Subject: Welding robot for our stations

Hello,

We supply welding stations to machine builders, who fit them into their own lines for frames, tanks and racks. We need a floor-standing six-axis robot arm for MIG/MAG welding, complete with wire feeder, spool holder and torch. We would take 300 a year. The control cabinet and the welding source are ours, on 400 V three-phase.

The arm must reach 2,100 mm from the base axis to the wrist centre. It must carry 10 kg at the tool face, torch and bracket included, with the load's centre up to 110 mm ahead of that face and 90 mm off its axis. The base has to swing ±135°. We need at least 90°/s on the three main axes, 240°/s on the wrist axes, and a return to any point within ±0.1 mm. With a full spool it must stay under 300 kg, because of our hoist.

Our pedestals have four M16 anchors on a 360 mm square. The tool face is ISO 9409-1-40-4-M6. The torch is an air-cooled 350 A type with a Euro connector, and the wire is 1.2 mm on 15 kg, 300 mm spools. Two 8 mm air lines must reach the elbow.

The arm works in spatter and grinding dust: IP50, and IP54 at the wrist. ISO 10218-1 applies, and an overrun of a main axis at full speed and load must not damage the structure. Our customers' fitters must be able to change any motor with the arm on its pedestal.

We can pay about €13,000 for the dressed arm. You build machines in small series, so please keep tooling below €50,000 in all and plan assembly for two fitters with a hoist.

Regards

The designer's answer:

## What 10 kg at 2.1 m asks of the shoulder

The worst case is the arm stretched out level. The shoulder axis (J2) stands 170 mm ahead of the base axis, so the load's centre is at most 2,100 − 170 + √(228² + 90²) = 2,175 mm from it, with the tool face 118 mm beyond the wrist centre and the load 110 mm beyond that. The payload alone then asks 10 × 9.81 × 2.175 = 213 N m. With the links, drives and feeder I estimate 970 N m, to be confirmed by weighing. That figure governs the layout.

## Where the weight may sit

A 110-size cycloidal reducer at J2 is rated at 1,078 N m, which leaves 108 N m. Each alternative is measured against that.

| Choice | Taken | Rejected, and why |
|---|---|---|
| Links | 750 mm lower arm, 1,176 mm forearm | Two of about 965 mm: elbow and feeder, about 40 kg, move out 215 mm and add 84 N m, before the lower arm's own growth |
| Elbow drive | On the elbow | Rod from the shoulder: saves 16.1 × 9.81 × 0.75 = 118 N m, but adds a link and its bearings, and restricts folding |
| Wire | Feeder on the elbow, spool on the turret | Spool on the elbow: 15.6 × 9.81 × 0.75 = 115 N m more, past the rating. Feeder on the turret: wire is pushed through the long moving liner |
| Wrist motors | Across the forearm's end | At the elbow, with nested shafts: more shafts, bearings and gears to pay for. The two motors cost J2 only about 36 N m |

A balancer is not needed while J2 holds the weight.

## Six drives

J1 to J3 have cycloidal reducers and J4 to J6 strain-wave units, chosen for low backlash because of the ±0.1 mm. Most come with the bearings that carry the next link, which saves machining. J1 and J2 share one 3.6 kW motor type. Every axis motor has a brake and an absolute encoder.

| Axis | Holding load, N m | Rated, N m | Speed, °/s |
|---|---|---|---|
| J1 | none from weight | 980 | 110 |
| J2 | 970 (estimate) | 1,078 | 146 |
| J3 | 320 (estimate) | 412 | 134 |
| J4 | 24 + wrist | 52 | 273 |
| J5 | 24 + wrist | 31 | 300 |
| J6 | 8.8 | 15 | 336 |

For J4 and J5 the payload's share is 98.1 × √(0.228² + 0.09²) = 24 N m. The wrist's own weight, about 4 kg less than 100 mm out, adds under 4 N m. For J6 the payload asks 98.1 × 0.09 = 8.8 N m. J2's motor could give 11.5 × 121 × 0.8 = 1,113 N m, so the reducer sets the limit.

J4's reducer bearing carries the whole forearm and is rated at 580 N m of tilt. I estimate 225 N m at rest and 535 N m when all axes accelerate together at full stretch. That leaves 45 N m.

## A wrist driven from behind

The J5 and J6 motors drive toothed belts, one on each side of a fork. J5's belt steps down 30:20 into a 50:1 unit. J6's belt turns a shaft on the J5 axis, and a mitre pair leads the motion round the corner to its own 50:1 unit. J6's motor must therefore turn once for each turn of J5, which the controller has to add.

## Iron near the floor, aluminium in the air

One kilogram at the forearm's middle costs J2 9.81 × 1.34 = 13 N m, so the margin would allow 8 kg more there. Iron weighs about 2.6 times as much as aluminium, so the cast links beyond the lower arm are aluminium.

At 300 a year, sand castings suit the price and the tooling limit. Die-casting tools for links this long would not fit within €50,000. Weldments would need a jig, welding and stress relief for every link.

| Pieces | Material | Process |
|---|---|---|
| Base | Grey iron | Sand cast, milled |
| Turret, lower arm | Ductile iron | Sand cast, milled |
| Elbow, forearm, wrist body | A356-T6 | Sand cast, milled |
| Motor cap, rear and wrist covers | A356 | Sand cast, rims faced |
| J1 pinion and centre gear | 16MnCr5 | Hobbed, case-hardened |
| Guard tube at J1, wrist sleeve, cross shaft, tool flange | C45 | Turned |
| J4 collar and guard tube, grease pan, J1 tube steady, bearing cap, torch bracket | 6061-T6 | Turned, milled or sawn |
| Stop bar, dogs, base stop | C45 | Milled |
| Stop posts | 42CrMo4 | Turned |
| Stop buffers | Polyurethane | Sawn or milled |
| Feeder case, brackets, saddles, motor plates, flat lids | DC01 or S235 | Laser-cut, folded where needed |
| Gland; gaskets | Acetal; foam | Turned; die-cut |

The castings have drafted walls and at least 2 mm of stock on milled faces. The lower arm is hollow, with 9 mm walls at mid-length. Reducers, motors, belts, bearings, seals, connectors, feed unit, spool case and torch are bought.

## Sixteen lines through turning joints

A ±135° swing would drag an outside loom round the base, so the loom rises through J1's hollow reducer in a 50 mm bore. It holds twelve motor and encoder cables, an earth lead, the torch's shock-sensor lead and both air lines. A clamp in the base and a grommet in the deck leave about 460 mm to take the twist.

The loom loops outside J2, runs inside the lower arm between two saddles, and loops again into the elbow. Four wrist leads pass through J4 to a clip. Beyond it they have enough slack for J5's and J6's motors to be plugged in outside the forearm.

The welding bundle, wire liner and torch cable stay outside, where they can be changed quickly.

## When an axis overruns

J1, J2 and J3 end on polyurethane buffers 1.5° to 12° past their ranges. J2 brings the most energy: about 600 J, the falling arm included. Its block is 36 × 36 × 24 mm. At an assumed mean of 30 MPa on 1,190 mm² it pushes back with 36 kN and gives 17 mm, of the 18.8 mm above its screw heads. The 1.8 mm left rests on estimates and on a drive that no longer pushes, so the block isn't proven: its force must be measured over its travel, and a larger one drawn if it bottoms. Tenons, pockets and pressed posts take the shear, so the screws do not. A buffer is renewed after an overrun.

## Assembly and service

1. The base takes its stop and the J1 reducer. The turret is lowered on and screwed from below.
2. J1's and J2's drives follow, then the lower arm on the hoist.
3. The elbow is built on the bench with J3's and J4's drives, then screwed to the arm.
4. The wrist is built into the forearm, which is screwed to the J4 collar. The loom is pulled through and the last two motors go in.
5. Feeder, spool case and torch are added.

Diamond pins clock the turret, lower arm, forearm and wrist body, and pairs of reamed holes set each axis's zero. J1's and J2's motors lift off from outside; the others come out behind covers. The arm must be propped before a braked motor is removed. Bolt-on locks for J2 and J3 must come with the arm, to be sized from 970 and 320 N m and given seats on the castings; the wrist is left hanging.

## Check against the brief

- **Reach:** met. 170 + 750 + √(1,176² + 100²) = 2,100 mm. A forearm of 1,175 mm would miss it by 1 mm.
- **Payload:** not shown yet. J2 at 970 of 1,078 N m and J5 at up to 28 of 31 N m are within their holding ratings only by estimate. Links and wrist must be weighed before release, and the arm tested at full stretch.
- **Swing and speeds:** met. ±155°; the slowest main axis does 110°/s and the slowest wrist axis 273°/s.
- **Repeatability:** to be tested.
- **Mass:** to be confirmed by weighing; the estimate is 259 kg with a full spool.
- **Foot, tool face, torch, spool, air lines:** met. Four 18 mm holes on a 360 mm square; four M6 on a 40 mm circle with a 50 mm spigot; air-cooled 350 A torch with Euro connector; 300 mm, 15 kg spool; two 8 mm lines to the elbow's rear cover.
- **Supply:** met for J1 to J3, on 400 V drives; missed for J4 to J6, which need 230 V drives in the customer's cabinet. Whether it can take them must be asked. A 400/230 V transformer comes with the arm, sized for their peaks once the units of J4 to J6 are settled.
- **ISO 10218-1:** to be assessed together with the cabinet. J4 to J6 have no mechanical stops.
- **IP50 and IP54:** to be tested on the arm, and the feed motor's heat in the shut case. The feeder's hood has no vents, as 4 mm wide ones would admit dust. It stands 3 mm off the tray, and on each side a 12 mm wide foam strip, squeezed by 1.5 mm to 10.5 mm, fills that gap. The bend notches at the panels' upper corners, about 4 mm wide, are filled with sealant once the hood is on. The feeder's door has no gasket in the model yet and needs one.
- **Overrun:** missed, by the sum, at J4's bearing and the reducers of J5 and J6; the rest is to be tested. J3 stops hardest: if its 9 mm thick buffer gives 7 mm, about 130 mm from the axis, it stops from 134°/s (2.34 rad/s) at 2.34² × 130 / (2 × 7) = 51 rad/s². The payload alone then pushes with 10 × 51 × 1.42 = 724 N. That tilts J4's bearing with 724 × 1.17 = 850 N m, past its 580, and loads J5 with 724 × 0.245 = 177 N m and J6 with 724 × 0.09 = 65 N m, past their peaks of 73 and 33. Unless the makers allow the whole shock, these axes need larger units, which load J2 more.
- **Motor change on the pedestal:** missed for J2 and J3 until their locks are designed; to be tested for the others. Every axis motor has a way out, J4's backward past the welding hoses.
- **Price, tooling and assembly by two fitters:** not costed. Quotes for parts and patterns, and the assembly hours, are needed before release. Sand castings, folded sheet, shared motors and the missing balancer serve them.

One weak spot I can't accept: the free welding bundle can sag to the floor with the arm folded far back or stretched out low, and the liner's bow can touch it too. A sprung hanger on the turret must keep both off it, away from feet and hot spatter, without kinking the liner. Its pull on J2, together with the weight of any larger units, must stay within the 108 N m left there.

These weak spots stay open:

- J4's bearing and J5's peak torque (about 70 of 73 N m) are nearly used up when all axes accelerate at full stretch. There the controller's ramps must give every axis 0.7 s to full speed, which by the estimate keeps within both, and they are corrected once the arm is weighed. The buyer has yet to agree to these ramps; without them J4 and J5 need larger units.
- The torch cable lies outside the wrist, so welding programs must keep J4 and J6 from winding it up. I must ask the buyer for a limit on their combined turn in the controller.

The model that follows doesn't have the hanger, the locks, the feeder door's gasket, the transformer or any larger units for J4 to J6. I can't release it before the hanger, the locks and the gasket are drawn, those units are settled and the transformer is sized for them.

design.py (build123d, millimetres) builds the pieces and their assembly, and ends with product, the parts list, where each made piece names the folder of its shop programs. Its other words: bodies: what moves as one, the first standing still; joins: how the copies of a body hold; joints: a tree, each at 0 in the pose drawn; couples: gears, screws, belts and cables; cables: drawn only; order: each copy with the way it comes from, and how far; show: about six seconds of the product at work; stands: false if it is held, hung or bolted down; mounted: what a wall, door or bench holds; yearly: how many are made in a year; spec: the ratings, loads, sizes and flows of such a product; drives: what moves each axis; tools: tool points with their payload. Part 1 of 5:

FILE: design.py
"""Six-axis MIG welding robot: reach 2100, payload 10 kg, with wire feeder, spool case and torch."""

import math
from functools import cache
from typing import NamedTuple

from build123d import *


# ---------------------------------------------------------------- axes
SHOULDER_X, SHOULDER_Z = 170, 515  # J2 from the foot of J1
ARM_L = 750  # J2 to J3
ELBOW_Z = 100  # J3 to the J4 line
WRIST_X = 1176  # J3 to the wrist centre, along J4
FLANGE_X = 118  # wrist centre to the tool flange's face
HOME_HEADING = -90  # at J1 = 0 the arm points away from the connector box
POSE = dict(J1=46, J2=-54, J3=36.3, J4=-66, J5=98, J6=15)  # from upright; J2 and J3 count forward
# J2 leans 65 back and 90 forward, where the wrist centre reaches 2100; J3 lifts 110 and drops 75.
LIMITS = dict(J1=(-155, 155), J2=(-65, 90), J3=(-110, 75), J4=(-180, 180), J5=(-115, 115), J6=(-360, 360))

UP, DOWN = Rot(0, 0, 0), Rot(180, 0, 0)  # each turns +z to that side of a link
LEFT, RIGHT = Rot(-90, 0, 0), Rot(90, 0, 0)
FRONT, BACK = Rot(0, 90, 0), Rot(0, -90, 0)

BASE = Location()
TURRET = Rot(0, 0, HOME_HEADING + POSE["J1"])
SHOULDER = TURRET * Pos(SHOULDER_X, 0, SHOULDER_Z) * Rot(0, POSE["J2"], 0)
ARM = SHOULDER * BACK  # x runs along the lower arm
ELBOW = SHOULDER * Pos(0, 0, ARM_L) * Rot(0, POSE["J3"], 0)
FOREARM = ELBOW * Pos(0, 0, ELBOW_Z) * Rot(POSE["J4"], 0, 0)
WRIST = FOREARM * Pos(WRIST_X, 0, 0) * Rot(0, POSE["J5"], 0)
TOOL = WRIST * Rot(POSE["J6"], 0, 0)

# ---------------------------------------------------------------- holes and fits
PITCH = {3: 0.5, 4: 0.7, 5: 0.8, 6: 1, 8: 1.25, 10: 1.5, 12: 1.75, 16: 2}
CLEAR = {3: 3.4, 4: 4.5, 5: 5.5, 6: 6.6, 8: 9, 10: 11, 12: 13.5, 16: 18}
HEAD = {3: 5.5, 4: 7, 5: 8.5, 6: 10, 8: 13, 10: 16, 12: 18, 16: 24}  # ISO 4762
LEAD_IN = 0.8  # chamfer of seats and spigots
PLAY = 0.04  # comes off the diameter of a spigot
STOCK, DRAFT = 2.5, 0.022  # castings: what is left on faces that are machined, and the slope of walls
CORD, GROOVE_W, GROOVE_D = 2, 2.7, 1.55  # O-rings in face grooves
CLOCKING_PIN = (6, 20)  # the diamond pins at the forearm's root and in the tool flange: diameter, length
ZERO_PIN = 4  # each axis has two reamed holes that a pin or gauge joins at its zero
# Cut edges that a hand meets are broken 0.2 to 0.5 before coating: small pieces are tumbled, the feeder's case is brushed,
# and the milled rims of the castings are filed. These breaks are not drawn


class Holes(NamedTuple):
    """Like holes. Each place is a mouth, with z out of the metal."""

    name: str
    at: list
    d: float
    depth: float
    kind: str = "clear"  # clear or tap through: right through; tap or ream: to that depth; spot: a flat seat
    sink: tuple = ()  # counterbore: diameter, depth
    fine: float = 0  # pitch, if not coarse

    @property
    def pitch(self):
        return self.fine or PITCH[self.d]

    @property
    def drill(self):
        return {6.75: 6.8}.get(self.d - self.pitch, round(self.d - self.pitch, 2)) if "tap" in self.kind else self.d

    @property
    def drilled(self):
        return self.depth + (2.5 * self.pitch if self.kind == "tap" else 0)

    def seats(self, height=0):
        """Where the heads of the screws bear."""
        return [p * Pos(0, 0, height - (self.sink[1] if self.sink else 0)) for p in self.at]


def zero_hole(at, depth, kind="ream"):
    return Holes("zero hole", [at], ZERO_PIN, depth, kind)


class Seat(NamedTuple):
    """A machined bore with a lead-in. Its place is the mouth, with z out of the metal."""

    name: str
    at: Location
    d: float
    depth: float
    cored: float = 0  # diameter of the hole in the blank
    lead: float = LEAD_IN


class Flat(NamedTuple):
    """A milled face or pocket. Its place is on the floor, and its outline runs round circles (x, y, r)."""

    name: str
    at: Location
    circles: list
    height: float


def ring(place, pcd, angles, start=0):
    """Places on a screw circle: so many evenly spaced, or at the angles listed."""
    angles = [start + 360 * k / angles for k in range(angles)] if isinstance(angles, int) else angles
    return [place * Pos(*polar(pcd / 2, a)) for a in angles]


def polar(r, angle, about=(0, 0)):
    return about[0] + r * math.cos(math.radians(angle)), about[1] + r * math.sin(math.radians(angle))


def grid(place, xs, ys):
    return [place * Pos(x, y) for x in xs for y in ys]


def both(v):
    return -v, v


def turned(profile, at=UP):
    """A solid of revolution from (r, z) corners; a third number rounds that corner."""
    return Solid.revolve(Plane.XZ * Face(outline(profile)), 360, Axis.Z).moved(at)


def rod(d, z0, z1, at=UP):
    return Solid.make_cylinder(d / 2, z1 - z0).moved(at * Pos(0, 0, z0))


def block(xs, ys, zs):
    return Solid.make_box(xs[1] - xs[0], ys[1] - ys[0], zs[1] - zs[0], Plane((xs[0], ys[0], zs[0])))


def cutters(f):
    if isinstance(f, Flat):
        return [prism(band(f.circles), 0, f.height, f.at)]
    r = f.d / 2
    if isinstance(f, Seat):
        mouth = [(0, 0.5), (r + f.lead + 0.5, 0.5), (r, -f.lead)] if f.lead else [(0, 0), (r, 0)]
        return [turned([*mouth, (r, -f.depth), (0, -f.depth)], f.at)]
    side = [(0, 0), (f.sink[0] / 2, 0), (f.sink[0] / 2, -f.sink[1]), (r, -f.sink[1])] if f.sink else [(0, 0), (r, 0)]
    tail = [(f.drill / 2, -f.depth), (f.drill / 2, -f.drilled)] if f.kind == "tap" else []
    point = 0.18 * f.drill if f.kind in ("tap", "ream") else 0
    return [turned([*side, (r, -f.depth), *tail, (0, -f.drilled - point)], p) for p in f.at]


def cut(*features):
    """Takes holes and seats out of the part that is being built."""
    add([c for f in features for c in cutters(f)], mode=Mode.SUBTRACT)


def threads(*features):
    tapped = [f for f in features if isinstance(f, Holes) and "tap" in f.kind]
    return [{"male": False, "d": f.d, "pitch": f.pitch, "from": spot(p), "to": spot(p, 0, 0, -f.depth)} for f in tapped for p in f.seats()]


def spot(place, *p):
    return [round(v, 3) for v in (place * Pos(*p or (0, 0, 0))).position]


def way(place, *v):
    return [round(c, 6) for c in (place * Pos(*v or (0, 0, 1))).position - place.position]


# ---------------------------------------------------------------- outlines and sculpted bodies
def outline(corners):
    """A closed wire through (x, y) corners; a third number rounds that corner."""
    points, runs = [Vector(c[0], c[1]) for c in corners], []
    for k, (c, p) in enumerate(zip(corners, points)):
        if len(c) < 3:
            runs.append([p])
            continue
        a, b = (points[k - 1] - p).normalized(), (points[(k + 1) % len(points)] - p).normalized()
        half = math.acos(a.dot(b)) / 2
        runs.append([p + a * (c[2] / math.tan(half)), p + (a + b).normalized() * (c[2] / math.sin(half) - c[2]), p + b * (c[2] / math.tan(half))])
    return joined(runs)


def joined(runs):
    edges = []
    for run, after in zip(runs, runs[1:] + runs[:1]):
        if len(run) == 3:
            edges.append(Edge.make_three_point_arc(*run))
        edges.append(Edge.make_line(run[-1], after[0]))
    return Wire(edges)


def band(circles, inset=0):
    """A wire drawn anticlockwise round circles (x, y, r), as a belt lies; a negative r is a hollow."""
    circles, runs = [(x, y, r - inset) for x, y, r in circles], []
    if len(circles) == 1:
        return Wire.make_circle(circles[0][2], Plane((*circles[0][:2], 0)))
    normals = [math.degrees(math.atan2(b[1] - a[1], b[0] - a[0]) - math.acos((a[2] - b[2]) / math.dist(a[:2], b[:2]))) for a, b in zip(circles, circles[1:] + circles[:1])]
    for (x, y, r), start, end in zip(circles, normals[-1:] + normals, normals):
        sweep = (end - start) % 360 if r > 0 else -((start - end) % 360)
        runs.append([Vector(polar(r, start + f * sweep, (x, y))) for f in ((0, 0.5, 1) if r else (0,))])
    return joined(runs)


def pad(xs, ys, r):
    """The four corner circles of a rounded rectangle."""
    return [(xs[0] + r, ys[0] + r, r), (xs[1] - r, ys[0] + r, r), (xs[1] - r, ys[1] - r, r), (xs[0] + r, ys[1] - r, r)]


def disc(d):
    return [(0, 0, d / 2)]


def oblong(size, r):
    return pad(both(size[0] / 2), both(size[1] / 2), r)


def prism(wire, z0, z1, at=UP):
    return Solid.extrude(Face(wire), (0, 0, z1 - z0)).moved(at * Pos(0, 0, z0))


def drafted(circles, levels, at=UP, smooth=False):
    """A band's outline carried through levels (z, inset)."""
    return Solid.make_loft([band(circles, inset).moved(at * Pos(0, 0, z)) for z, inset in levels], ruled=not smooth)


def ridged(solid, at, half):
    """Ends a solid with stock above z = 0, in a ridge along x that gives the pattern its draft."""
    rise = STOCK + half * DRAFT
    return solid - prism(outline([(-2 * half, 2 * STOCK - rise), (0, rise), (2 * half, 2 * STOCK - rise), (2 * half, 40), (-2 * half, 40)]), -400, 400, at * Plane.YZ.location)


def blend(builder, solid, r):
    """Adds a solid to the part that is being built, with a fillet where the two meet."""
    add(solid)
    fillet(builder.edges(Select.NEW), r)


def cored(seat, past=0):
    """The hole that a core leaves for a seat, with the core's print."""
    r = seat.cored / 2
    return turned([(0, 36), (r - 1.5, 30), (r, 0), (r, STOCK - seat.depth - past), (0, STOCK - seat.depth - past)], seat.at)


def even(rows, step):
    """Rows at even steps, on curves that pass through the given ones and never overshoot them."""
    steps = [math.hypot(b[0] - a[0], max(abs(v - u) for u, v in zip(a[1:4], b[1:4]))) for a, b in zip(rows, rows[1:])]
    rates = [[(v - u) / h for u, v in zip(a, b)] for a, b, h in zip(rows, rows[1:], steps)]
    slopes = [rates[0], *([2 * p * q / (p + q) if p * q > 0 else 0 for p, q in zip(a, b)] for a, b in zip(rates, rates[1:])), rates[-1]]
    out, count = [], max(round(sum(steps) / step), 8)
    for i in range(count):
        s, k = i * sum(steps) / (count - 1), 0
        while k < len(steps) - 1 and s > steps[k]:
            s, k = s - steps[k], k + 1
        t, h = s / steps[k], steps[k]
        out.append([(1 + 2 * t) * (1 - t) ** 2 * a + t * (1 - t) ** 2 * h * p + t * t * (3 - 2 * t) * b + t * t * (t - 1) * h * q for a, b, p, q in zip(rows[k], rows[k + 1], slopes[k], slopes[k + 1])])
    return out


def body(rows, at=UP, step=28, draft=2.5):
    """A smooth solid along x through rows (x, y0, y1, half height, corner radius at y0, at y1), parted at z = 0."""
    lean, wires = math.tan(math.radians(draft)), []
    for x, y0, y1, half, *radii in even(rows, step):
        r0, r1 = (min(r, 0.94 * half, 0.46 * (y1 - y0)) for r in radii)
        corners = []
        for y, r, s, t in ((y0, r0, 1, -1), (y1, r1, -1, -1), (y1, r1, -1, 1), (y0, r0, 1, 1)):
            flank, corner, crown = (Vector(x, y + s * (lean * h + u), t * h) for h, u in ((half - r, 0), (half, 0), (half, r)))
            corners.append([flank, flank + (corner - flank) * 0.55, crown + (corner - crown) * 0.55, crown][::-s * t])
        runs = [[Vector(x, y0, 0)], *corners[:2], [Vector(x, y1, 0)], *corners[2:]]
        edges = [e for run, after in zip(runs, runs[1:] + runs[:1]) for e in ([Edge.make_bezier(*run)] if len(run) > 1 else []) + [Edge.make_line(run[-1], after[0])]]
        wires.append(Wire(edges).moved(at))
    return Solid.make_loft(wires)


def barrel(x, r, angles, rest):
    """Rows round a joint's barrel at x; rest(x) gives y0, y1 and the corner radii there."""
    return [(u, *rest(u)[:2], half, *rest(u)[2:]) for u, half in (polar(r, a, (x, 0)) for a in angles)]


def flute(rows, at=UP):
    """A long scoop toward +y through rows (x, y of its floor, radius of its floor)."""
    rims = [[Vector(x, y - r / 2, -r), Vector(x, y + r / 2, 0), Vector(x, y - r / 2, r)] for x, y, r in rows]
    return Solid.make_loft([Wire([Edge.make_bezier(*rim), Edge.make_line(rim[2], rim[0])]).moved(at) for rim in rims])


def folded(line, t, z0, z1, at=UP):
    """Sheet bent along a line of (x, y) corners, t thick to the line's left, with inner radius t."""
    points, left, right = [Vector(p) for p in line], [], []
    for k, p in enumerate(points):
        a = (p - points[k - 1] if k else points[1] - p).normalized()
        b = (points[k + 1] - p).normalized() if k < len(points) - 1 else a
        n, turn = Vector(-(a + b).Y, (a + b).X).normalized(), a.cross(b).Z
        q = p + n * (t / n.dot(Vector(-a.Y, a.X)))
        radii = ((), ()) if abs(turn) < 1e-6 else ((2 * t,), (t,)) if turn > 0 else ((t,), (2 * t,))
        right.append((p.X, p.Y, *radii[0]))
        left.append((q.X, q.Y, *radii[1]))
    return prism(outline(right + left[::-1]), z0, z1, at)


def slot(x, y, length, width):
    return band([(x - length / 2, y, width / 2), (x + length / 2, y, width / 2)])


def hexagon(flats):
    return outline([polar(flats / math.sqrt(3), 60 * k) for k in range(6)])


# ---------------------------------------------------------------- servo motors, bought
class Servo(NamedTuple):
    """An AC servo with brake and absolute encoder. The flange lies on z = 0 and the shaft points to +z."""

    name: str
    frame: float
    length: float
    spigot: float
    pcd: float
    m: int
    flange: float
    shaft: float
    reach: float
    plugs: tuple  # threads of its two sockets: power with brake, and encoder
    grams: int

    @property
    def big(self):
        return self.frame > 100

    @property
    def cap(self):
        return 0.36 * self.frame if self.big else 22

    def holes(self, place):
        return ring(place, self.pcd, 4, 45)

    @property
    def plug_rooms(self):
        return [0.7 * size + 0.5 for size in self.plugs]

    def sockets(self, place=UP):
        power, encoder = self.plug_rooms
        return grid(place * Pos(0, 0, self.cap - self.length), [-self.frame / 2 - power], (-encoder, power))


MAIN_MOTOR = Servo("AC servo motor 130 frame, 3.6 kW, 11.5 N m up to 3000 rpm, 28.7 N m peak, 400 V 7 A, 24 V brake, absolute encoder", 130, 196, 110, 145, 8, 14, 22, 57, (23, 17), 12000)
J3_MOTOR = Servo("AC servo motor 110 frame, 1.5 kW, 4.8 N m, 3000 rpm, 400 V 4 A, 24 V brake, absolute encoder", 110, 190, 95, 130, 8, 14, 19, 55, (17, 12), 6800)
J4_MOTOR = Servo("AC servo motor 60 frame, 400 W, 1.27 N m, 3000 rpm, 230 V 2.8 A, 24 V brake, absolute encoder", 60, 150, 50, 70, 5, 7, 14, 30, (17, 8), 1800)
J5_MOTOR = Servo("AC servo motor 60 frame, 200 W, 0.64 N m, 3000 rpm rated and 5000 at most, 230 V 1.6 A, 24 V brake, absolute encoder", 60, 120, 50, 70, 5, 7, 11, 30, (12, 8), 1300)
J6_MOTOR = Servo("AC servo motor 40 frame, 150 W, 0.48 N m, 3000 rpm, 230 V 1.6 A, 24 V brake, absolute encoder", 40, 120, 30, 46, 3, 5, 8, 25, (12, 8), 780)
POWER_PLUGS = {23: "630 V 30 A", 17: "630 V 14 A", 12: "M-coded, 630 V 8 A"}
KEYS = {8: (2, 0.8), 10: (3, 1.2), 11: (4, 1.5), 14: (5, 2), 19: (6, 2.5), 22: (6, 2.5)}  # DIN 6885, by shaft: width, and height over the shaft
KEY_ROOM = 0.3
FLAT = 0.5  # for a set screw, opposite the key of the small motors
SHAFT_COLLAR = 10


def shaft_thread(s):
    return Holes("end thread", [Pos(0, 0, s.reach)], 6, 20, "tap through")


@cache
def make_motor(s):
    half, inner = s.frame / 2, s.pcd / 2 / math.sqrt(2) - HEAD[s.m] / 2 - 1
    with BuildPart() as motor:
        add(prism(band(pad(both(half), both(half), 0.05 * s.frame)), s.cap - s.length, 0))
        add([prism(band(pad((inner, s.frame), (inner, s.frame), s.m / 2 + 1)), -s.length, -s.flange, Rot(0, 0, 90 * k)) for k in range(4)], mode=Mode.SUBTRACT)
        add(turned([(0, -s.length), (0.35 * s.frame, -s.length, 0.04 * s.frame), (0.37 * s.frame, s.cap - s.length), (0, s.cap - s.length)]))
        reach = half + 2 * s.plug_rooms[0] - 1.5
        add(prism(band(pad((-reach, 0), both(sum(s.plug_rooms)), 0.4 * s.plugs[0])), 2 - s.length, s.cap - s.length))  # socket housing
        add([rod(size, 0, 8, p) for size, p in zip(s.plugs, s.sockets())])
        add([rod(HEAD[s.m] + 1, -s.length, -s.flange, p) for p in s.holes(UP)], mode=Mode.SUBTRACT)
        add(turned([(0, 0), (s.spigot / 2 - PLAY / 2, 0), (s.spigot / 2 - PLAY / 2, 2 + 2 * s.big), (s.spigot / 2 - LEAD_IN, 2.8 + 2 * s.big), (0, 2.8 + 2 * s.big)]))
        if s.big:
            add([block((half - 3, half + 1), (y - 2.5, y + 2.5), (s.cap - s.length + 12, -s.flange - 8)).moved(Rot(0, 0, 90 * k)) for k in range(4) for y in (-24, -8, 8, 24)], mode=Mode.SUBTRACT)
            add([rod(7, -s.length, s.cap - s.length - 6, p) for p in ring(UP, 0.74 * s.frame, range(-120, 121, 15))], mode=Mode.SUBTRACT)  # ribs of the encoder cap
            add(face_groove(s.spigot, 0), mode=Mode.SUBTRACT)
        cut(Holes("flange holes", s.holes(UP), CLEAR[s.m], s.flange))
        add([rod(s.shaft + 6.1, -0.6 * s.length, 6), rod(0.45 * s.frame + 1, -0.55 * s.length - 0.05, -s.flange - 3.95)], mode=Mode.SUBTRACT)
    return motor.part


@cache
def make_rotor(s):
    r, (wide, high) = s.shaft / 2 - 0.01, KEYS[s.shaft]
    with BuildPart() as rotor:
        add(rod(s.shaft + 6, 0.5 - 0.6 * s.length, SHAFT_COLLAR if s.big else 2.5))
        add(rod(0.45 * s.frame, -0.55 * s.length, -s.flange - 4))
        add(turned([(0, 0), (r, 0), (r, s.reach - 0.5), (r - 0.5, s.reach), (0, s.reach)]))
        if s.big:
            add(block((0, r + high), both(wide / 2 - 0.01), (SHAFT_COLLAR + 5, s.reach - 3)))
            cut(shaft_thread(s))
        else:
            add(block((s.shaft / 2 - FLAT, s.shaft), both(s.shaft), (8, s.reach)), mode=Mode.SUBTRACT)
            add(block((-r - high, 0), both(wide / 2 - 0.01), (8, s.reach - 2)))
    return rotor.part


def plug_length(size):
    return 1.3 * size + 10


@cache
def make_plug(size):
    """Keyed round plug with a coupling nut; it stands on its socket's foot."""
    r, length = size / 2, plug_length(size)
    with BuildPart() as plug:
        add(turned([(r, 1), (r + 1.6, 1), (r + 1.6, 12), (r + 0.8, 12), (r + 0.8, length - 4), (r - 0.2, length), (0, length), (0, 8), (r, 8)]))
    return plug.part


def face_groove(d, z):
    return turned([(d / 2, z - GROOVE_D), (d / 2 + GROOVE_W, z - GROOVE_D), (d / 2 + GROOVE_W, z), (d / 2, z)])


@cache
def make_o_ring(d):
    with BuildPart() as seal:
        Torus((d + CORD) / 2, CORD / 2)
    return seal.part


def keyway(bore, z0, z1):
    wide, high = KEYS[bore]
    return block((0, bore / 2 + high + KEY_ROOM), both(wide / 2), (z0, z1))


# ---------------------------------------------------------------- reducers, bought
class Reducer(NamedTuple):
    """The flange seats on z = 0 and the output faces +z. Sizes are (diameter, z)."""

    name: str
    ratio: float
    back: tuple
    flange: tuple
    front: tuple
    output: tuple
    screws: tuple  # circle, count, thread
    grams: tuple  # case, output, input
    pilot: float = 0  # how deep the output sits in its link
    dowel: tuple = ()  # a diamond pin in the link clocks it on the output: radius, angle, diameter, length

    def holes(self, place):
        return ring(place, self.screws[0], self.screws[1])

    def dowel_at(self, face):
        return face * Rot(0, 0, self.dowel[1]) * Pos(self.dowel[0], 0)

    def dowel_hole(self, face, side=DOWN):
        """In the link that lies on the output's face, or, with UP, in the output."""
        return Holes("output dowel", [self.dowel_at(face) * side], self.dowel[2], self.dowel[3] / 2, "ream")


J1_UNIT = Reducer("cycloidal reducer, hollow, size 100C, 59 to 1, 980 N m", 59, (210, -14), (264, 12), (222, 74), (204, 83), (244, 16, 10), (4700, 13500, 1800), 6, (90, 90, 8, 22))
J2_UNIT = Reducer("cycloidal reducer, size 110E, 121 to 1, 1078 N m", 121, (208, -28), (246, 12), (208, 59), (182, 68), (226, 12, 10), (7600, 9300, 500), 6, (68, 60, 8, 22))
J3_UNIT = Reducer("cycloidal reducer, size 40E, 121 to 1, 412 N m", 121, (160, -24), (190, 12), (160, 41), (128, 50), (175, 16, 8), (4400, 4500, 400), 6, (46, 0, 8, 22))
J4_UNIT = Reducer("strain wave reducer, hollow unit size 32, 50 to 1, 76 N m, bearing 580 N m", 50, (115, -32.5), (147, 11), (115, 22), (97, 25), (132, 12, 5), (3060, 900, 400), 2, (36, 15, 4, 12))
J5_UNIT = Reducer("strain wave reducer, high-torque shaft unit size 20, 50 to 1, 33 N m, 73 N m peak", 50, (60, -9), (93, -8), (72, 21), (56, 27), (82, 8, 4), (620, 240, 25), 4, (23, 30, 4, 12))
J6_UNIT = Reducer("strain wave reducer, shaft unit size 17, 50 to 1, 16 N m", 50, (48, -28), (82, 8), (63, 16), (63, 32), (72, 8, 4), (420, 260, 50))
J1_BORE, J1_INPUT_D, J1_INPUT_Z, J1_CARRIER_Z = 60, 90, 145, -10
J4_BORE, J4_INPUT_D, J4_INPUT_Z, J4_INPUT_PCD, J4_OUTPUT_PCD = 36, 54, -39.5, 45, 72
OUTPUT_RINGS = {J1_UNIT: 194, J2_UNIT: 60, J3_UNIT: 60}  # O-rings in the output faces
WRIST_SHAFT_D = 10
KEY_L, KEY_END, END_WASHER, END_GAP = 10, 2, (3.2, 13, 1.5), 0.5  # each hub on these shafts has a key, and an end screw draws it against a shoulder
GAP = 0.05  # between the parts of a unit


def j1_carrier_holes(place):
    return ring(place, 180, [a + b for a in (30, 150, 270) for b in (-16, 0, 16)])


def j2_output_holes(place):
    return ring(place, 136, [a + b for a in (0, 120, 240) for b in (-17, 0, 17)]) + ring(place, 94, 3)


def j3_output_holes(place):
    return ring(place, 92, [a + b for a in (86, 266) for b in (-34, 0, 34)])


def output_threads(u):
    face = Pos(0, 0, u.output[1])
    return {
        J1_UNIT: Holes("carrier holes", j1_carrier_holes(face), CLEAR[10], u.output[1] - J1_CARRIER_Z),
        J2_UNIT: Holes("output threads", j2_output_holes(face), 10, 24, "tap through"),
        J3_UNIT: Holes("output threads", j3_output_holes(face), 12, 21, "tap through"),
        J4_UNIT: Holes("output threads", ring(face, J4_OUTPUT_PCD, 12), 5, 7.5, "tap through"),
        J5_UNIT: Holes("output threads", ring(face, 32, 6), 5, 9, "tap through"),
        J6_UNIT: Holes("output threads", ring(face, 57, 8, 22.5), 3, 7, "tap through"),
    }[u]


J1_INPUT_THREADS = Holes("gear threads", ring(Pos(0, 0, J1_INPUT_Z), 75, 6), 5, 12, "tap through")
J4_INPUT_THREADS = Holes("pulley threads", ring(Pos(0, 0, J4_INPUT_Z) * DOWN, J4_INPUT_PCD, 6), 4, 4.5, "tap through")


def core_of(u):
    """Where the output runs in the case: radius at the face, radius of the bearing's shoulder, z of the floor."""
    r = min(u.output[0], u.front[0] - 14) / 2
    return r, r + 2, {J1_UNIT: J1_CARRIER_Z, J2_UNIT: -8, J3_UNIT: -8}.get(u, 2)


def seal_of(u):
    r = core_of(u)[0]
    return r, r + 4, u.front[1] - 4, u.front[1]


def input_bore(u):
    return {J1_UNIT: J1_INPUT_D, J2_UNIT: 38, J3_UNIT: 34, J4_UNIT: 44}.get(u, 14)


@cache
def make_case(u):
    (back, low), (flange, thick), (front, high), c = u.back, u.flange, u.front, LEAD_IN
    r, shoulder, floor = core_of(u)
    a, b = sorted((0, thick))
    back_r, front_r = back / 2 - PLAY / 2, front / 2 - PLAY / 2
    hole = r + GAP if u == J1_UNIT else input_bore(u) / 2 + GAP
    outside = [(hole, low), (back_r - c, low), (back_r, low + c), (back_r, a), (flange / 2, a), (flange / 2, b - 0.5), (flange / 2 - 0.5, b), (front_r, b), (front_r, high - c), (front_r - c, high)]
    inside = [(r + 4, high), (r + 4, high - 4), (r + GAP, high - 4), (r + GAP, floor + 8 + GAP), (shoulder + GAP, floor + 8 + GAP), (shoulder + GAP, floor - GAP), (hole, floor - GAP)]
    with BuildPart() as case:
        add(turned(outside + inside))
        cut(Holes("flange holes", u.holes(Pos(0, 0, b)), CLEAR[u.screws[2]], abs(thick)))
        if flange > 150:
            add(face_groove(back, GROOVE_D), mode=Mode.SUBTRACT)
    return case.part


@cache
def make_output(u):
    (d, high), (r, shoulder, floor) = u.output, core_of(u)
    face, hole = d / 2 - PLAY / 2, input_bore(u) / 2 + GAP
    neck = [(r, u.front[1] + 0.5), (face, u.front[1] + 0.5)] if d / 2 > r else []
    side = r if neck else r - PLAY / 2
    middle = [(hole, high), (hole, floor)] if u.flange[0] > 100 else [(0, high), (0, floor + 6), (hole, floor + 6), (hole, floor)]
    with BuildPart() as output:
        add(turned([(shoulder, floor), (shoulder, floor + 8), (side, floor + 8), *neck, (face, high - 0.6), (face - 0.6, high), *middle]))
        cut(output_threads(u))
        if u.dowel:
            cut(u.dowel_hole(Pos(0, 0, high), UP))
        if u in OUTPUT_RINGS:
            add(face_groove(OUTPUT_RINGS[u], high), mode=Mode.SUBTRACT)
    return output.part


@cache
def make_lip_seal(r0, r1, z0, z1):
    with BuildPart() as seal:
        add(turned([(r0, z0), (r0 + 1.2, z0), (r0 + 1.6, z1 - 1.2), (r1 - 1.2, z1 - 1.2), (r1 - 1.2, z0), (r1, z0), (r1, z1), (r0 + 0.6, z1), (r0, z0 + 1.2)]))
    return seal.part


@cache
def make_hollow_input(u):
    with BuildPart() as shaft:
        if u == J1_UNIT:
            r = J1_INPUT_D / 2 - PLAY / 2
            add(turned([(J1_BORE / 2, 0), (r, 0), (r, J1_INPUT_Z - 0.5), (r - 0.5, J1_INPUT_Z), (J1_BORE / 2, J1_INPUT_Z)]))
            cut(J1_INPUT_THREADS)
        else:
            r, end, step = input_bore(u) / 2, J4_INPUT_D / 2 - PLAY / 2, u.back[1] - GAP
            add(turned([(J4_BORE / 2, J4_INPUT_Z), (end, J4_INPUT_Z), (end, step), (r, step), (r, u.output[1] - 1), (J4_BORE / 2, u.output[1] - 1)]))
            cut(J4_INPUT_THREADS)
    return shaft.part


def key_seat(end):
    """The keyway near a wrist shaft's end; that place has z out of the metal."""
    wide, high = KEYS[WRIST_SHAFT_D]
    floor = end * Pos(WRIST_SHAFT_D / 2 + high - wide, 0, -KEY_END - KEY_L / 2) * FRONT
    return Flat("keyway", floor, [(x, 0, wide / 2) for x in both((KEY_L - wide) / 2)], wide - high + 0.2)


def end_thread(*ends):
    return Holes("end threads", ends, 3, 9.5, "tap")


@cache
def make_key():
    """DIN 6885 A 3 x 3 x 10."""
    wide = KEYS[WRIST_SHAFT_D][0]
    with BuildPart() as key:
        add(prism(slot(0, 0, KEY_L - wide, wide - 0.02), 0, wide))
    return key.part


@cache
def make_input_shaft(u, shoulder, end):
    r, collar, top = WRIST_SHAFT_D / 2 - 0.01, input_bore(u) / 2, core_of(u)[2] + 6 - GAP
    with BuildPart() as shaft:
        add(turned([(0, end), (r - 0.5, end), (r, end + 0.5), (r, shoulder), (collar, shoulder), (collar, top), (0, top)]))
        cut(key_seat(Pos(0, 0, end) * DOWN), end_thread(Pos(0, 0, end) * DOWN))
    return shaft.part


INPUT_GEAR_L = 82  # sold with the cycloidal reducers; in the motor's coordinates


def input_screw_z(s):
    return s.reach + 24


@cache
def make_input_gear(u, s):
    r, bore, z = input_bore(u) / 2, s.shaft / 2, input_screw_z(s)
    with BuildPart() as gear:
        add(turned([(bore + 0.5, SHAFT_COLLAR), (r, SHAFT_COLLAR), (r, INPUT_GEAR_L + 10), (6, INPUT_GEAR_L + 10), (6, z), (3.3, z), (3.3, s.reach + 1), (bore, s.reach + 1), (bore, SHAFT_COLLAR + 0.5)]))
        add(keyway(s.shaft, SHAFT_COLLAR, s.reach), mode=Mode.SUBTRACT)
    return gear.part


# ---------------------------------------------------------------- standard parts
# Screws of reducers, motors, gears and stops are class 12.9; in the A356 castings, which are heat treated to T6, they engage 2 d or more.
# All screws and set screws on the moving links go in with medium thread locker.
CLINCH = {4: (5.4, 7.9), 5: (6.4, 8.7)}  # self-clinching nuts: hole and body


@cache
def make_screw(m, length):
    """ISO 4762 socket cap screw."""
    r = HEAD[m] / 2
    with BuildPart() as screw:
        add(turned([(0, -length), (m / 2 - 0.06 * m, -length), (m / 2, 0.06 * m - length), (m / 2, 0), (r, 0), (r, 0.9 * m), (r - 0.09 * m, m), (0, m)]))
        add(prism(hexagon({3: 2.5, 4: 3, 5: 4, 6: 5, 8: 6, 10: 8, 12: 10, 16: 14}[m]), 0.45 * m, m), mode=Mode.SUBTRACT)
    return screw.part


@cache
def make_button_screw():
    """ISO 7380 M4 x 10."""
    with BuildPart() as screw:
        add(turned([(0, -10), (1.55, -10), (2, -9.5), (2, 0), (3.8, 0), (3.8, 0.7, 0.5), (1.6, 2.2), (0, 2.2)]))
        add(prism(hexagon(2.5), 0.9, 2.2), mode=Mode.SUBTRACT)
    return screw.part


@cache
def make_set_screw():
    """ISO 4026 M4 x 6."""
    with BuildPart() as screw:
        add(turned([(0, -SET_L), (1.25, -SET_L), (2, 0.75 - SET_L), (2, 0), (0, 0)]))
        add(prism(hexagon(2), -2.5, 0), mode=Mode.SUBTRACT)
    return screw.part


@cache
def make_sheet_screw():
    """Pan-head tapping screw 3.5 x 9.5."""
    with BuildPart() as screw:
        add(turned([(0, -9.5), (1.75, -7.5), (1.75, 0), (3.5, 0), (3.5, 2.6, 1.5), (0, 2.6)]))
        add([block(both(1.8), both(0.4), (1, 3)), block(both(0.4), both(1.8), (1, 3))], mode=Mode.SUBTRACT)
    return screw.part


@cache
def make_washer(bore, d, t):
    with BuildPart() as washer:
        add(rod(d, 0, t))
        add(rod(bore, 0, t), mode=Mode.SUBTRACT)
    return washer.part


@cache
def make_nut(m, flats, t):
    with BuildPart() as nut:
        add(prism(hexagon(flats), 0, t))
        add(rod(m, 0, t), mode=Mode.SUBTRACT)
    return nut.part


@cache
def make_lock_nut():
    """ISO 7040 M6."""
    with BuildPart() as nut:
        add([prism(hexagon(10), 0, 5.2), turned([(0, 5.2), (4.7, 5.2), (4, 7), (0, 7)])])
        add(rod(6, 0, 7), mode=Mode.SUBTRACT)
    return nut.part


@cache
def make_clinch_nut(m):
    hole, d = CLINCH[m]
    with BuildPart() as nut:
        add(turned([(m / 2, -0.9), (hole / 2, -0.9), (hole / 2, 0), (d / 2, 0), (d / 2, 2), (m / 2, 2)]))
    return nut.part


@cache
def make_grease_plug():
    """DIN 908 M10 x 1, on its seat."""
    with BuildPart() as plug:
        add(turned([(0, -8), (5, -8), (5, 0), (7, 0), (7, 2.5), (6.5, 3), (0, 3)]))
        add(prism(hexagon(5), -2, 3), mode=Mode.SUBTRACT)
    return plug.part


def port(name, at, depth):
    return Holes(name, at, 10, depth, "tap through", fine=1)


# ---------------------------------------------------------------- belt drives, HTD 5M x 9, bought
SET_L = 6
BELT_PITCH, BELT_W = 5, 9
PULLEY_HUB, PULLEY_FACE, PULLEY_RIM = 7, 10.5, 1
PULLEY_L = PULLEY_HUB + PULLEY_FACE + 2 * PULLEY_RIM
BELT_Z = PULLEY_HUB + PULLEY_RIM + PULLEY_FACE / 2  # the belt's middle, from the hub's end
J4_BELT, J5_BELT, J6_BELT = (40, 32, 65), (30, 20, 73), (24, 24, 100)  # teeth: driven pulley, motor pulley, belt


def pitch_r(teeth):
    return teeth * BELT_PITCH / (2 * math.pi)


def centres(belt):
    b = (belt[2] - (belt[0] + belt[1]) / 2) * BELT_PITCH / 4
    return b + math.sqrt(b * b - (pitch_r(belt[0]) - pitch_r(belt[1])) ** 2 / 2)


def set_thread(bore, hub, z):
    return Holes("set screw thread", [Pos(hub / 2, 0, z) * FRONT], 4, (hub - bore) / 2 + 0.6, "tap through")


def set_screw_at(place, bore, z):
    return place * Pos(bore / 2 - FLAT + SET_L, 0, z) * FRONT


def pulley_hub(bore):
    return bore + 12


def toothed(teeth, z0, z1):
    r = pitch_r(teeth) - 0.57
    with BuildPart() as wheel:
        add(rod(2 * r, z0, z1))
        add([prism(band([(r - 0.8, 0, 1.4), (r + 1, 0, 1.7)]), z0, z1, Rot(0, 0, 360 * k / teeth)) for k in range(teeth)], mode=Mode.SUBTRACT)
    return wheel.part


@cache
def make_motor_pulley(teeth, bore):
    """Its two flanges guide the belt."""
    low = PULLEY_HUB + PULLEY_RIM
    with BuildPart() as pulley:
        add(toothed(teeth, low, low + PULLEY_FACE))
        add([rod(2 * pitch_r(teeth) + 4, z, z + PULLEY_RIM) for z in (PULLEY_HUB, low + PULLEY_FACE)])
        add(rod(pulley_hub(bore), 0, PULLEY_HUB))
        cut(set_thread(bore, pulley_hub(bore), PULLEY_HUB / 2))
        add([rod(bore, 0, PULLEY_L), keyway(bore, 0, PULLEY_L).moved(Rot(0, 0, 180))], mode=Mode.SUBTRACT)
    return pulley.part


@cache
def make_driven_pulley(teeth, bore):
    """It has no flanges, so that the slack belt slides on from the end."""
    with BuildPart() as pulley:
        add(toothed(teeth, PULLEY_HUB, PULLEY_L))
        if bore == J4_BORE:  # the ring pulley, screwed to the hollow input
            add(rod(J4_INPUT_D + 5, 0, PULLEY_HUB))
            add(rod(J4_INPUT_D, 0, RING_PULLEY_PILOT), mode=Mode.SUBTRACT)
            cut(Holes("screw holes", ring(Pos(0, 0, PULLEY_L), J4_INPUT_PCD, 6), CLEAR[4], PULLEY_L))
        else:
            add(rod(pulley_hub(bore), 0, PULLEY_HUB))
            add([keyway(bore, 0, PULLEY_L), rod(16, PULLEY_SEAT, PULLEY_L)], mode=Mode.SUBTRACT)
        add(rod(bore, 0, PULLEY_L), mode=Mode.SUBTRACT)
    return pulley.part


RING_PULLEY_PILOT, PULLEY_SEAT = 3.5, 14  # the seat of the end washer, from the hub's end


@cache
def make_belt(belt):
    """The driven pulley stands at the origin and the motor's on +x. Teeth on the two free runs."""
    wheels = [(0, 0, pitch_r(belt[0])), (centres(belt), 0, pitch_r(belt[1]))]
    slope = math.degrees(math.asin((wheels[0][2] - wheels[1][2]) / centres(belt)))
    run = [k * BELT_PITCH for k in range(3, int(centres(belt) / BELT_PITCH) - 2)]
    with BuildPart() as loop:
        add(prism(band(wheels, -1.1), *both(BELT_W / 2)))
        add(prism(band(wheels, 0.57), *both(BELT_W / 2)), mode=Mode.SUBTRACT)
        add([rod(2.8, *both(BELT_W / 2), Rot(0, 0, -side * slope) * Pos(x, side * (wheels[0][2] - 1.1))) for side in both(1) for x in run])
    return loop.part


def involute(module, teeth, r, backlash):
    """Half a tooth's width at radius r, as an angle."""
    pitch, roll = module * teeth / 2, lambda a: math.tan(a) - a
    base = pitch * math.cos(math.radians(20))
    return (math.pi * module / 2 - backlash) / (2 * pitch) + roll(math.radians(20)) - roll(math.acos(min(base / r, 1)))


def spur(module, teeth, backlash):
    """The outline of a spur gear with a tooth on +x."""
    pitch, runs = module * teeth / 2, []
    low, root, tip = max(pitch * math.cos(math.radians(20)), pitch - 1.25 * module), pitch - 1.25 * module, pitch + module
    for k in range(teeth):
        for side in both(1):
            radii = (low, (low + 2 * pitch + tip) / 4, tip)[::-side]
            flank = [Vector(polar(r, 360 * k / teeth + side * math.degrees(involute(module, teeth, r, backlash)))) for r in radii]
            foot = [[Vector(polar(root, 360 * k / teeth + side * math.degrees(involute(module, teeth, low, backlash))))]] if root < low else []
            runs += (foot + [flank])[::-side]
    return joined(runs)


MITRE_MODULE, MITRE_TEETH, MITRE_FACE, MITRE_BACK, MITRE_HUB = 1.5, 20, 6.5, 28, 22  # back: from the cone's apex
MITRE_TOE, MITRE_SPACER = 11.2, (10.2, 13, 2.5)  # the spacer behind each gear is ground to the measured stack, which sets the cone within 0.05


@cache
def make_mitre_gear():
    """Bought mitre gear; the apex of its pitch cone is the origin."""
    cone, m = MITRE_MODULE * MITRE_TEETH / math.sqrt(2), MITRE_MODULE
    inner = 1 - MITRE_FACE / cone

    def on_back_cone(height, across=0, f=1):
        return Vector((cone + height) / math.sqrt(2), across, (cone - height) / math.sqrt(2)) * f

    heights = (-1.25 * m, -0.7 * m, -0.2 * m, 0.3 * m, 0.7 * m, m)
    flank = [(cone + h, involute(m, MITRE_TEETH * math.sqrt(2), cone + h, 0.12)) for h in heights]
    flank = [(-1.6 * m, flank[0][0] * math.sin(flank[0][1])), *((r * math.cos(a) - cone, r * math.sin(a)) for r, a in flank[1:])]
    tooth = Solid.make_loft([Wire.make_polygon([on_back_cone(h, s * w, f) for s in both(1) for h, w in flank[::-s]]) for f in (inner, 1)], ruled=True)
    toe, heel = on_back_cone(-1.25 * m, 0, inner - 0.005), on_back_cone(-1.25 * m, 0, 1.01)
    with BuildPart() as gear:
        add(turned([(WRIST_SHAFT_D / 2, MITRE_TOE), (toe.X, MITRE_TOE), (heel.X, heel.Z), (MITRE_HUB / 2, heel.Z + 2.5), (MITRE_HUB / 2, MITRE_BACK), (WRIST_SHAFT_D / 2, MITRE_BACK)]))
        add([tooth.moved(Rot(0, 0, 360 * (k + 0.25) / MITRE_TEETH)) for k in range(MITRE_TEETH)])
        add(keyway(WRIST_SHAFT_D, MITRE_TOE, MITRE_BACK), mode=Mode.SUBTRACT)
    return gear.part


def make_mitre_spacer():
    return make_washer(*MITRE_SPACER)


# ---------------------------------------------------------------- end stops
# Seats, pockets and tenons take the shear, at 200 MPa or less on the iron, and the screws only the tilt.
POST_D, POST_PRESS, BUFFER_D, POST_WASHER = 32, 0.05, 50, (13, 37, 3)
J1_POST_SEAT, J1_BUFFER_L, J3_POST_SEAT, J3_BUFFER_L = 56, 52, 28, 32
TENON, TENON_H, POCKET_PLAY = oblong((34, 18), 6), 12, 0.05  # under J2's bar and dogs; the play comes off each side
STOP_BLOCK_W, STOP_BLOCK_H, STOP_BLOCK_FLOOR, STOP_BLOCK_SCREWS = 36, 24, 3, both(7)
STOP_BLOCK = oblong((STOP_BLOCK_W, STOP_BLOCK_W), 3)
STOP_BLOCK_HOLES = Holes("screw holes", grid(Pos(0, 0, STOP_BLOCK_H), STOP_BLOCK_SCREWS, [0]), CLEAR[4], STOP_BLOCK_H, sink=(8, STOP_BLOCK_H - STOP_BLOCK_FLOOR))
J2_STOP_R, STOP_SCREW_ANGLES, STOP_SCREW_SINK = 145, both(8), (20, 12.5)


def stop_block_threads(places):
    return Holes("buffer screws", [p for place in places for p in grid(place, STOP_BLOCK_SCREWS, [0])], 4, 8.5, "tap")


@cache
def make_stop_block():
    """The buffer on each end of J2's bar and on each side of the base's stop."""
    with BuildPart() as stop:
        add(prism(band(STOP_BLOCK), 0, STOP_BLOCK_H))
        cut(STOP_BLOCK_HOLES)
    return stop.part


def on_arc(place, angle):
    """So many degrees round J2 from the middle of the bar or of a dog, whose x points away from J2."""
    return place * Pos(-J2_STOP_R, 0) * Rot(0, 0, angle) * Pos(J2_STOP_R, 0)


def stop_screws(place):
    return [on_arc(place, a) for a in STOP_SCREW_ANGLES]


def sector(span):
    """The outline of the bar and of the dogs."""
    corners = [[on_arc(UP, side * a) * Pos(side * STOP_BLOCK_W / 2, 0) for a in (-span / 2, 0, span / 2)] for side in both(1)]
    with BuildSketch() as plan:
        add(Face(joined([[p.position for p in arc] for arc in corners])))
        fillet(plan.vertices(), 2)
    return plan.face().outer_wire()


def stop_holes(height):
    return Holes("screw holes", stop_screws(Pos(0, 0, height)), CLEAR[12], height, sink=STOP_SCREW_SINK)


def tenoned(span, height, *more):
    with BuildPart() as stop:
        add([prism(sector(span), 0, height), prism(band(TENON, POCKET_PLAY), -TENON_H, 0)])
        chamfer(stop.edges().group_by(Axis.Z)[0], LEAD_IN)
        cut(stop_holes(height), *more)
    return stop.part


def tenon_pocket(at):
    return Flat("pocket of the tenon", at * Pos(0, 0, -TENON_H - 0.5), TENON, TENON_H + 0.5)


def post_profile(seat, length):
    pressed, free = (POST_D + POST_PRESS) / 2, POST_D / 2 - 0.1
    return [(0, -seat), (POST_D / 2 - 0.6, -seat), (pressed, 2 - seat), (pressed, 0), (free, 1), (free, length - 1), (POST_D / 2 - 1, length), (0, length)]


def post_thread(length):
    return Holes("end thread", [Pos(0, 0, length)], 12, 21, "tap")


def make_stop_post(seat, length):
    with BuildPart() as post:
        add(turned(post_profile(seat, length)))
        cut(post_thread(length))
    return post.part


def make_stop_buffer(length):
    return make_washer(POST_D, BUFFER_D, length)


# ---------------------------------------------------------------- base
# Each casting is its outside, less the room that its cores leave, less what is machined.
ANCHOR, EAR_R, FOOT_WAIST, FOOT_Z, FOOT_RELIEF = 180, 33, 195, 30, 6
EAR_INSIDE, WEB_Z = 136, 25  # the four ears stand above the web between them
BASE_TOP = 186
BELL = [(189, WEB_Z - 2), (183, 50, 40), (140, 134, 90), (135.5, BASE_TOP + STOCK)]
BELL_ROOM = [(174, -30), (176, FOOT_RELIEF), (172, 46, 30), (131, 131, 40), (129.5, 149.5, 2), (97, 150.5), (95, BASE_TOP + 30)]
FOOT = [c for k in range(4) for c in ((*polar(ANCHOR * math.sqrt(2), 45 + 90 * k), EAR_R), (*polar(FOOT_WAIST + 600, 90 + 90 * k), -600))]
BOX_X, BOX_Y, BOX_TOP, BOX_WALL = 88, 276, 178, 9  # connector box
# The stop's foot lies in a pocket; a block on each side of its upright meets the J1 buffer 1.5 degrees past the range
BASE_STOP_SIZE, BASE_STOP_H, BASE_STOP_FOOT, BASE_STOP_T, BASE_STOP_SUNK = (80, 48), 88, 24, 32, 16
BASE_STOP, BASE_STOP_AT, BASE_STOP_SCREWS = oblong(BASE_STOP_SIZE, 8), Pos(0, 159, BASE_TOP - BASE_STOP_SUNK), both(28)
BASE_STOP_STEPS = [Flat("step", side * Pos(0, 0, BASE_STOP_FOOT), pad((BASE_STOP_T / 2, 50), both(36), 10), BASE_STOP_H - BASE_STOP_FOOT) for side in (UP, Rot(0, 0, 180))]
BASE_BLOCKS = [Pos(s * BASE_STOP_T / 2, -4, BASE_STOP_H - 1 - STOP_BLOCK_W / 2) * side for s, side in zip(both(1), (BACK, FRONT))]
BASE_BLOCK_THREADS = stop_block_threads(BASE_BLOCKS)
STOP_BOSS_Y, CEILING_Z = 195, 150  # the box's roof is solid under it
PANEL = Pos(0, BOX_Y, 96) * LEFT
PANEL_W, PANEL_H, PANEL_INSET, PANEL_WINDOW = 164, 148, 9, (128, 112)
HATCH = Pos(-BOX_X, 208, 112) * BACK
HATCH_W, HATCH_H, HATCH_INSET, HATCH_WINDOW = 104, 88, 7, (76, 60)
J1_SEAT = Pos(0, 0, BASE_TOP)
BASE_BORE = Seat("J1 reducer seat", J1_SEAT, J1_UNIT.back[0], 16, 192)
# A pan shuts J1's grease in from below, and it leaves by the outlet beside it after passing through the reducer
PAN_Z, PAN_D, PAN_T, PAN_BORE, PAN_PCD = 153, 234, 10, 204, 222
PAN_AT = Pos(0, 0, PAN_Z)

PAN_SEAT = Seat("room for the carrier screws", J1_SEAT * Pos(0, 0, -BASE_BORE.depth), PAN_BORE, BASE_TOP - BASE_BORE.depth - PAN_Z, BASE_BORE.cored, 0)
PAN_FACE = Flat("grease pan face", PAN_AT * DOWN, disc(PAN_D + 4), 3.5)
PAN_THREADS = Holes("grease pan screws", ring(PAN_AT * DOWN, PAN_PCD, 8), 5, 12, "tap")
J1_DRAIN = port("J1 grease outlet", [Pos(132, 24, PAN_Z + 8.5) * FRONT], 36)
J1_DRAIN_SPOT = Holes("plug seat", J1_DRAIN.seats(7), 18, 7, "spot")
BASE_THREADS = Holes("J1 case screws", J1_UNIT.holes(J1_SEAT), 10, 21, "tap")
ANCHOR_HOLES = Holes("anchor holes", grid(Pos(0, 0, FOOT_Z), both(ANCHOR), both(ANCHOR)), CLEAR[16], FOOT_Z, sink=(40, 5))  # for the site's M16 anchors
FOOT_DOWELS = Holes("floor dowels", grid(Pos(0, 0, FOOT_RELIEF) * DOWN, both(118), [-ANCHOR]), 12, WEB_Z - FOOT_RELIEF)
LIFTING_THREADS = Holes("lifting eye threads", grid(Pos(0, 0, FOOT_Z), both(150), both(150)), 12, FOOT_Z - FOOT_RELIEF, "tap through", (32, 2))  # four DIN 580 M12 eyes and a spreader lift the folded robot
BASE_STOP_THREADS = Holes("stop screws", grid(BASE_STOP_AT, BASE_STOP_SCREWS, [0]), 12, BASE_STOP_AT.position.Z - CEILING_Z, "tap through")
BASE_STOP_POCKET = Flat("pocket of the stop", BASE_STOP_AT, BASE_STOP, BASE_STOP_SUNK)
BASE_STOP_HOLES = Holes("screw holes", grid(Pos(0, 0, BASE_STOP_FOOT), BASE_STOP_SCREWS, [0]), CLEAR[12], BASE_STOP_FOOT, sink=STOP_SCREW_SINK)
BASE_ZERO = zero_hole(Pos(0, 0, BASE_STOP_H), 10)  # in the stop, under the turret's rear lug
# The bottom cover lies in a milled recess, so that its screws' heads stay 3.5 above the feet
BOTTOM_D, BOTTOM_PCD, BOTTOM_RECESS = 380, 368, 3
BOTTOM = Pos(0, 0, FOOT_RELIEF + BOTTOM_RECESS) * DOWN * Rot(0, 0, 22.5)
BOTTOM_FACE = Flat("seat of the bottom cover", BOTTOM, disc(BOTTOM_D + 2), BOTTOM_RECESS + 1.5)
BOTTOM_THREADS = Holes("bottom cover screws", ring(BOTTOM, BOTTOM_PCD, 8), 4, 8, "tap")
BASE_TOOLING = Holes("tooling holes", BASE_THREADS.at[1::2], BASE_THREADS.drill, 37)
PANEL_THREADS = Holes("connector plate screws", grid(PANEL, both(PANEL_W / 2 - PANEL_INSET), both(PANEL_H / 2 - PANEL_INSET)), 5, 10, "tap")
HATCH_THREADS = Holes("battery cover screws", grid(HATCH, both(HATCH_W / 2 - HATCH_INSET), both(HATCH_H / 2 - HATCH_INSET)), 5, 11, "tap")
BASE_EARTH = Holes("earth screw", [PANEL * Pos(-30, PANEL_H / 2 + 8)], 5, 8, "tap")
REBATE_W, REBATE_D, GASKET_T = 5, 2, 3


def rebate(opening, play=0):
    return oblong([v + 2 * (REBATE_W - play) for v in opening], 10 + REBATE_W - play)


BASE_FACES = [
    *(Flat("foot pad", Pos(x, y) * DOWN, disc(2 * EAR_R + 4), STOCK) for x in both(ANCHOR) for y in both(ANCHOR)),
    Flat("J1 face", J1_SEAT, disc(278), STOCK),
    Flat("stop face", J1_SEAT, pad(both(75), (95, STOP_BOSS_Y + 10), 25), STOCK),
    Flat("connector face", PANEL, oblong((230, 220), 25), 7),
    Flat("connector window", PANEL * Pos(0, 0, -19), oblong(PANEL_WINDOW, 10), 19),
    Flat("battery cover face", HATCH, oblong((HATCH_W + 6, HATCH_H + 6), 10), 6),
    Flat("battery window", HATCH * Pos(0, 0, -BOX_WALL - 1), oblong(HATCH_WINDOW, 10), BOX_WALL + 1),
    *(Flat("gasket rebate", at * Pos(0, 0, -REBATE_D), rebate(opening), REBATE_D) for at, opening in ((PANEL, PANEL_WINDOW), (HATCH, HATCH_WINDOW))),
]
BASE_CUTS = [*BASE_FACES, BASE_BORE, PAN_SEAT, PAN_FACE, PAN_THREADS, J1_DRAIN_SPOT, J1_DRAIN, BASE_THREADS, ANCHOR_HOLES, LIFTING_THREADS, FOOT_DOWELS, BASE_STOP_POCKET, BASE_STOP_THREADS, BOTTOM_FACE, BOTTOM_THREADS, BASE_TOOLING, PANEL_THREADS, BASE_EARTH, HATCH_THREADS]


def window(size, place, z0, z1, r=10):
    return prism(band(oblong(size, r)), z0, z1, place)


def base_outside():
    with BuildPart() as base:
        add(drafted(FOOT, [(FOOT_RELIEF, 0), (FOOT_Z - 3, 0.8), (FOOT_Z - 0.9, 1.7), (FOOT_Z, 3.8)]))
        add([prism(outline([(-EAR_INSIDE + 3, WEB_Z, 3), (EAR_INSIDE - 3, WEB_Z, 3), (EAR_INSIDE + 3, WEB_Z + 10), (-EAR_INSIDE - 3, WEB_Z + 10)]), -250, 250, Rot(0, 0, a) * RIGHT) for a in (0, 90)], mode=Mode.SUBTRACT)
        add([turned([(0, -STOCK), (EAR_R - 4, -STOCK), (EAR_R - 2, FOOT_RELIEF), (0, FOOT_RELIEF)], Pos(x, y)) for x in both(ANCHOR) for y in both(ANCHOR)])
        blend(base, turned([(0, BELL[0][1]), *BELL, (0, BELL[-1][1])]), 3)
        add(drafted(pad(both(BOX_X + 2), (95, BOX_Y + 2), 10), [(FOOT_RELIEF, -3.6), (BOX_TOP - 4, 0), (BOX_TOP - 1, 1.3), (BOX_TOP, 4)]))
        add(drafted(pad(both(62), (105, STOP_BOSS_Y), 10), [(BOX_TOP - 4, -1), (BASE_TOP + STOCK, 0)]))
    return base.part


def base_room():
    with BuildPart() as room:
        add(turned([(0, BELL_ROOM[0][1]), *BELL_ROOM, (0, BELL_ROOM[-1][1])]))
        add(prism(band(pad(both(BOX_X - BOX_WALL), (22, CEILING_Z), 4)), 18 - BOX_Y, -80, RIGHT))
        add(prism(band(pad(both(BOX_X - BOX_WALL), (60, BOX_TOP - BOX_WALL), 9)), 18 - BOX_Y, -STOP_BOSS_Y, RIGHT))
    return room.part


def make_base():
    with BuildPart() as base:
        add(base_outside())
        add(base_room(), mode=Mode.SUBTRACT)
        cut(*BASE_CUTS)
    return base.part


def make_base_stop():
    with BuildPart() as stop:
        add(prism(band(BASE_STOP, POCKET_PLAY), 0, BASE_STOP_H))
        chamfer(stop.edges().group_by(Axis.Z)[0], LEAD_IN)
        cut(*BASE_STOP_STEPS, BASE_STOP_HOLES, BASE_BLOCK_THREADS, BASE_ZERO)
    return stop.part


PAN_SEAL_D, PAN_SEAL_T = 72, 8
PAN_PROFILE = [(29, -PAN_T), (PAN_D / 2 - 0.5, -PAN_T), (PAN_D / 2, 0.5 - PAN_T), (PAN_D / 2, 0), (PAN_BORE / 2 - PLAY, 0), (PAN_BORE / 2 - PLAY, 3 - LEAD_IN), (PAN_BORE / 2 - PLAY - LEAD_IN, 3), (97, 3), (97, 0), (PAN_SEAL_D / 2 + LEAD_IN, 0), (PAN_SEAL_D / 2, -LEAD_IN), (PAN_SEAL_D / 2, -PAN_SEAL_T), (29, -PAN_SEAL_T)]
PAN_HOLES = Holes("screw holes", ring(Pos(0, 0, -PAN_T) * DOWN, PAN_PCD, 8), CLEAR[5], PAN_T)


def make_grease_pan():
    with BuildPart() as pan:
        add(turned(PAN_PROFILE))
        add(face_groove(PAN_BORE, 0), mode=Mode.SUBTRACT)
        cut(PAN_HOLES)
    return pan.part


# ---------------------------------------------------------------- turret
CARRIER_Z = BASE_TOP + J1_UNIT.output[1]
TURRET_Z, DECK_Z = CARRIER_Z - J1_UNIT.pilot, 392
TURRET_SIDE = [(145, TURRET_Z - 8), (146, 279, 4), (130, 287, 8), (126, 360, 14), (92, DECK_Z - 10, 20), (40, DECK_Z - 4)]
TURRET_ROOM = [(0, 222), (77, 228), (79, 256), (79, 297), (112, 304, 8), (112, 349, 10), (84, 371, 10), (22, 376), (22, 410), (20.5, 425), (0, 428)]  # gear chamber
GEAR_MODULE, WHEEL_TEETH, PINION_TEETH = 2, 75, 30
J1_MOTOR_Y = GEAR_MODULE * (WHEEL_TEETH + PINION_TEETH) / 2
DECK_X, DECK_Y, DECK_LOW = 74, (-82, 174), 299
WALL_R, WALL_Y = 131, (-20, 35)
WALL = [(SHOULDER_X, SHOULDER_Z, WALL_R), (52, 380, 12), (100, TURRET_Z + 11, 10), (183, TURRET_Z + 11, 10)]
WALL_POCKET = [(143, -342, 8), (140, -385, 8), (215, -385, 8), (195, -342, 8)]  # on its back
J2_SEAT_Y, J2_MOTOR_Y = -24, 26
RIM_LUGS = [(-88, -146), (60, -152)]
J1_STOP_X = 163
J1_TUBE_D, J1_TUBE_BORE, J1_TUBE_COLLAR = 55, 50, (59, 4)
J2_BAR_ANGLE, J2_BAR_SPAN, J2_BAR_H = -85, 32, 52
DOG_WAY_R = J2_STOP_R + STOP_BLOCK_W / 2 + 4  # the dome is cast clear of the rear dog's swing
J1_MOTOR_AT = Pos(0, J1_MOTOR_Y, DECK_Z)
J2_SEAT = Pos(SHOULDER_X, J2_SEAT_Y, SHOULDER_Z) * RIGHT
J2_MOTOR_AT = Pos(SHOULDER_X, J2_MOTOR_Y, SHOULDER_Z) * LEFT
SPOOL_PAD = Pos(0, DECK_Y[1], 324) * LEFT
CLAMP_AT = Pos(-14, -66, DECK_Z)
SADDLE_SPAN = 66
MOTOR_THREAD = 13  # blind, so that no grease passes the motors' O-rings
STOP_BAR_AT = J2_SEAT * Rot(0, 0, J2_BAR_ANGLE) * Pos(J2_STOP_R, 0)
CARRIER_SEAT = Seat("J1 carrier seat", Pos(0, 0, TURRET_Z) * DOWN, J1_UNIT.output[0], J1_UNIT.pilot, 158)
CARRIER_THREADS = Holes("J1 carrier screws", [p * DOWN for p in j1_carrier_holes(Pos(0, 0, CARRIER_Z))], 10, 20, "tap")
CARRIER_DOWEL = J1_UNIT.dowel_hole(Pos(0, 0, CARRIER_Z))
J1_STOP_SEAT = Seat("J1 stop seat", Pos(J1_STOP_X, 0, TURRET_Z) * DOWN, POST_D, J1_POST_SEAT)
REAR_LUG_H = 20
J1_ZERO = zero_hole(Pos(-BASE_STOP_AT.position.Y, 0, TURRET_Z) * DOWN, REAR_LUG_H + 0.5, "ream through")
J2_ZERO_R = WALL_R + 12
J2_ZERO = zero_hole(J2_SEAT * Pos(0, J2_ZERO_R, -6), 28, "ream through")
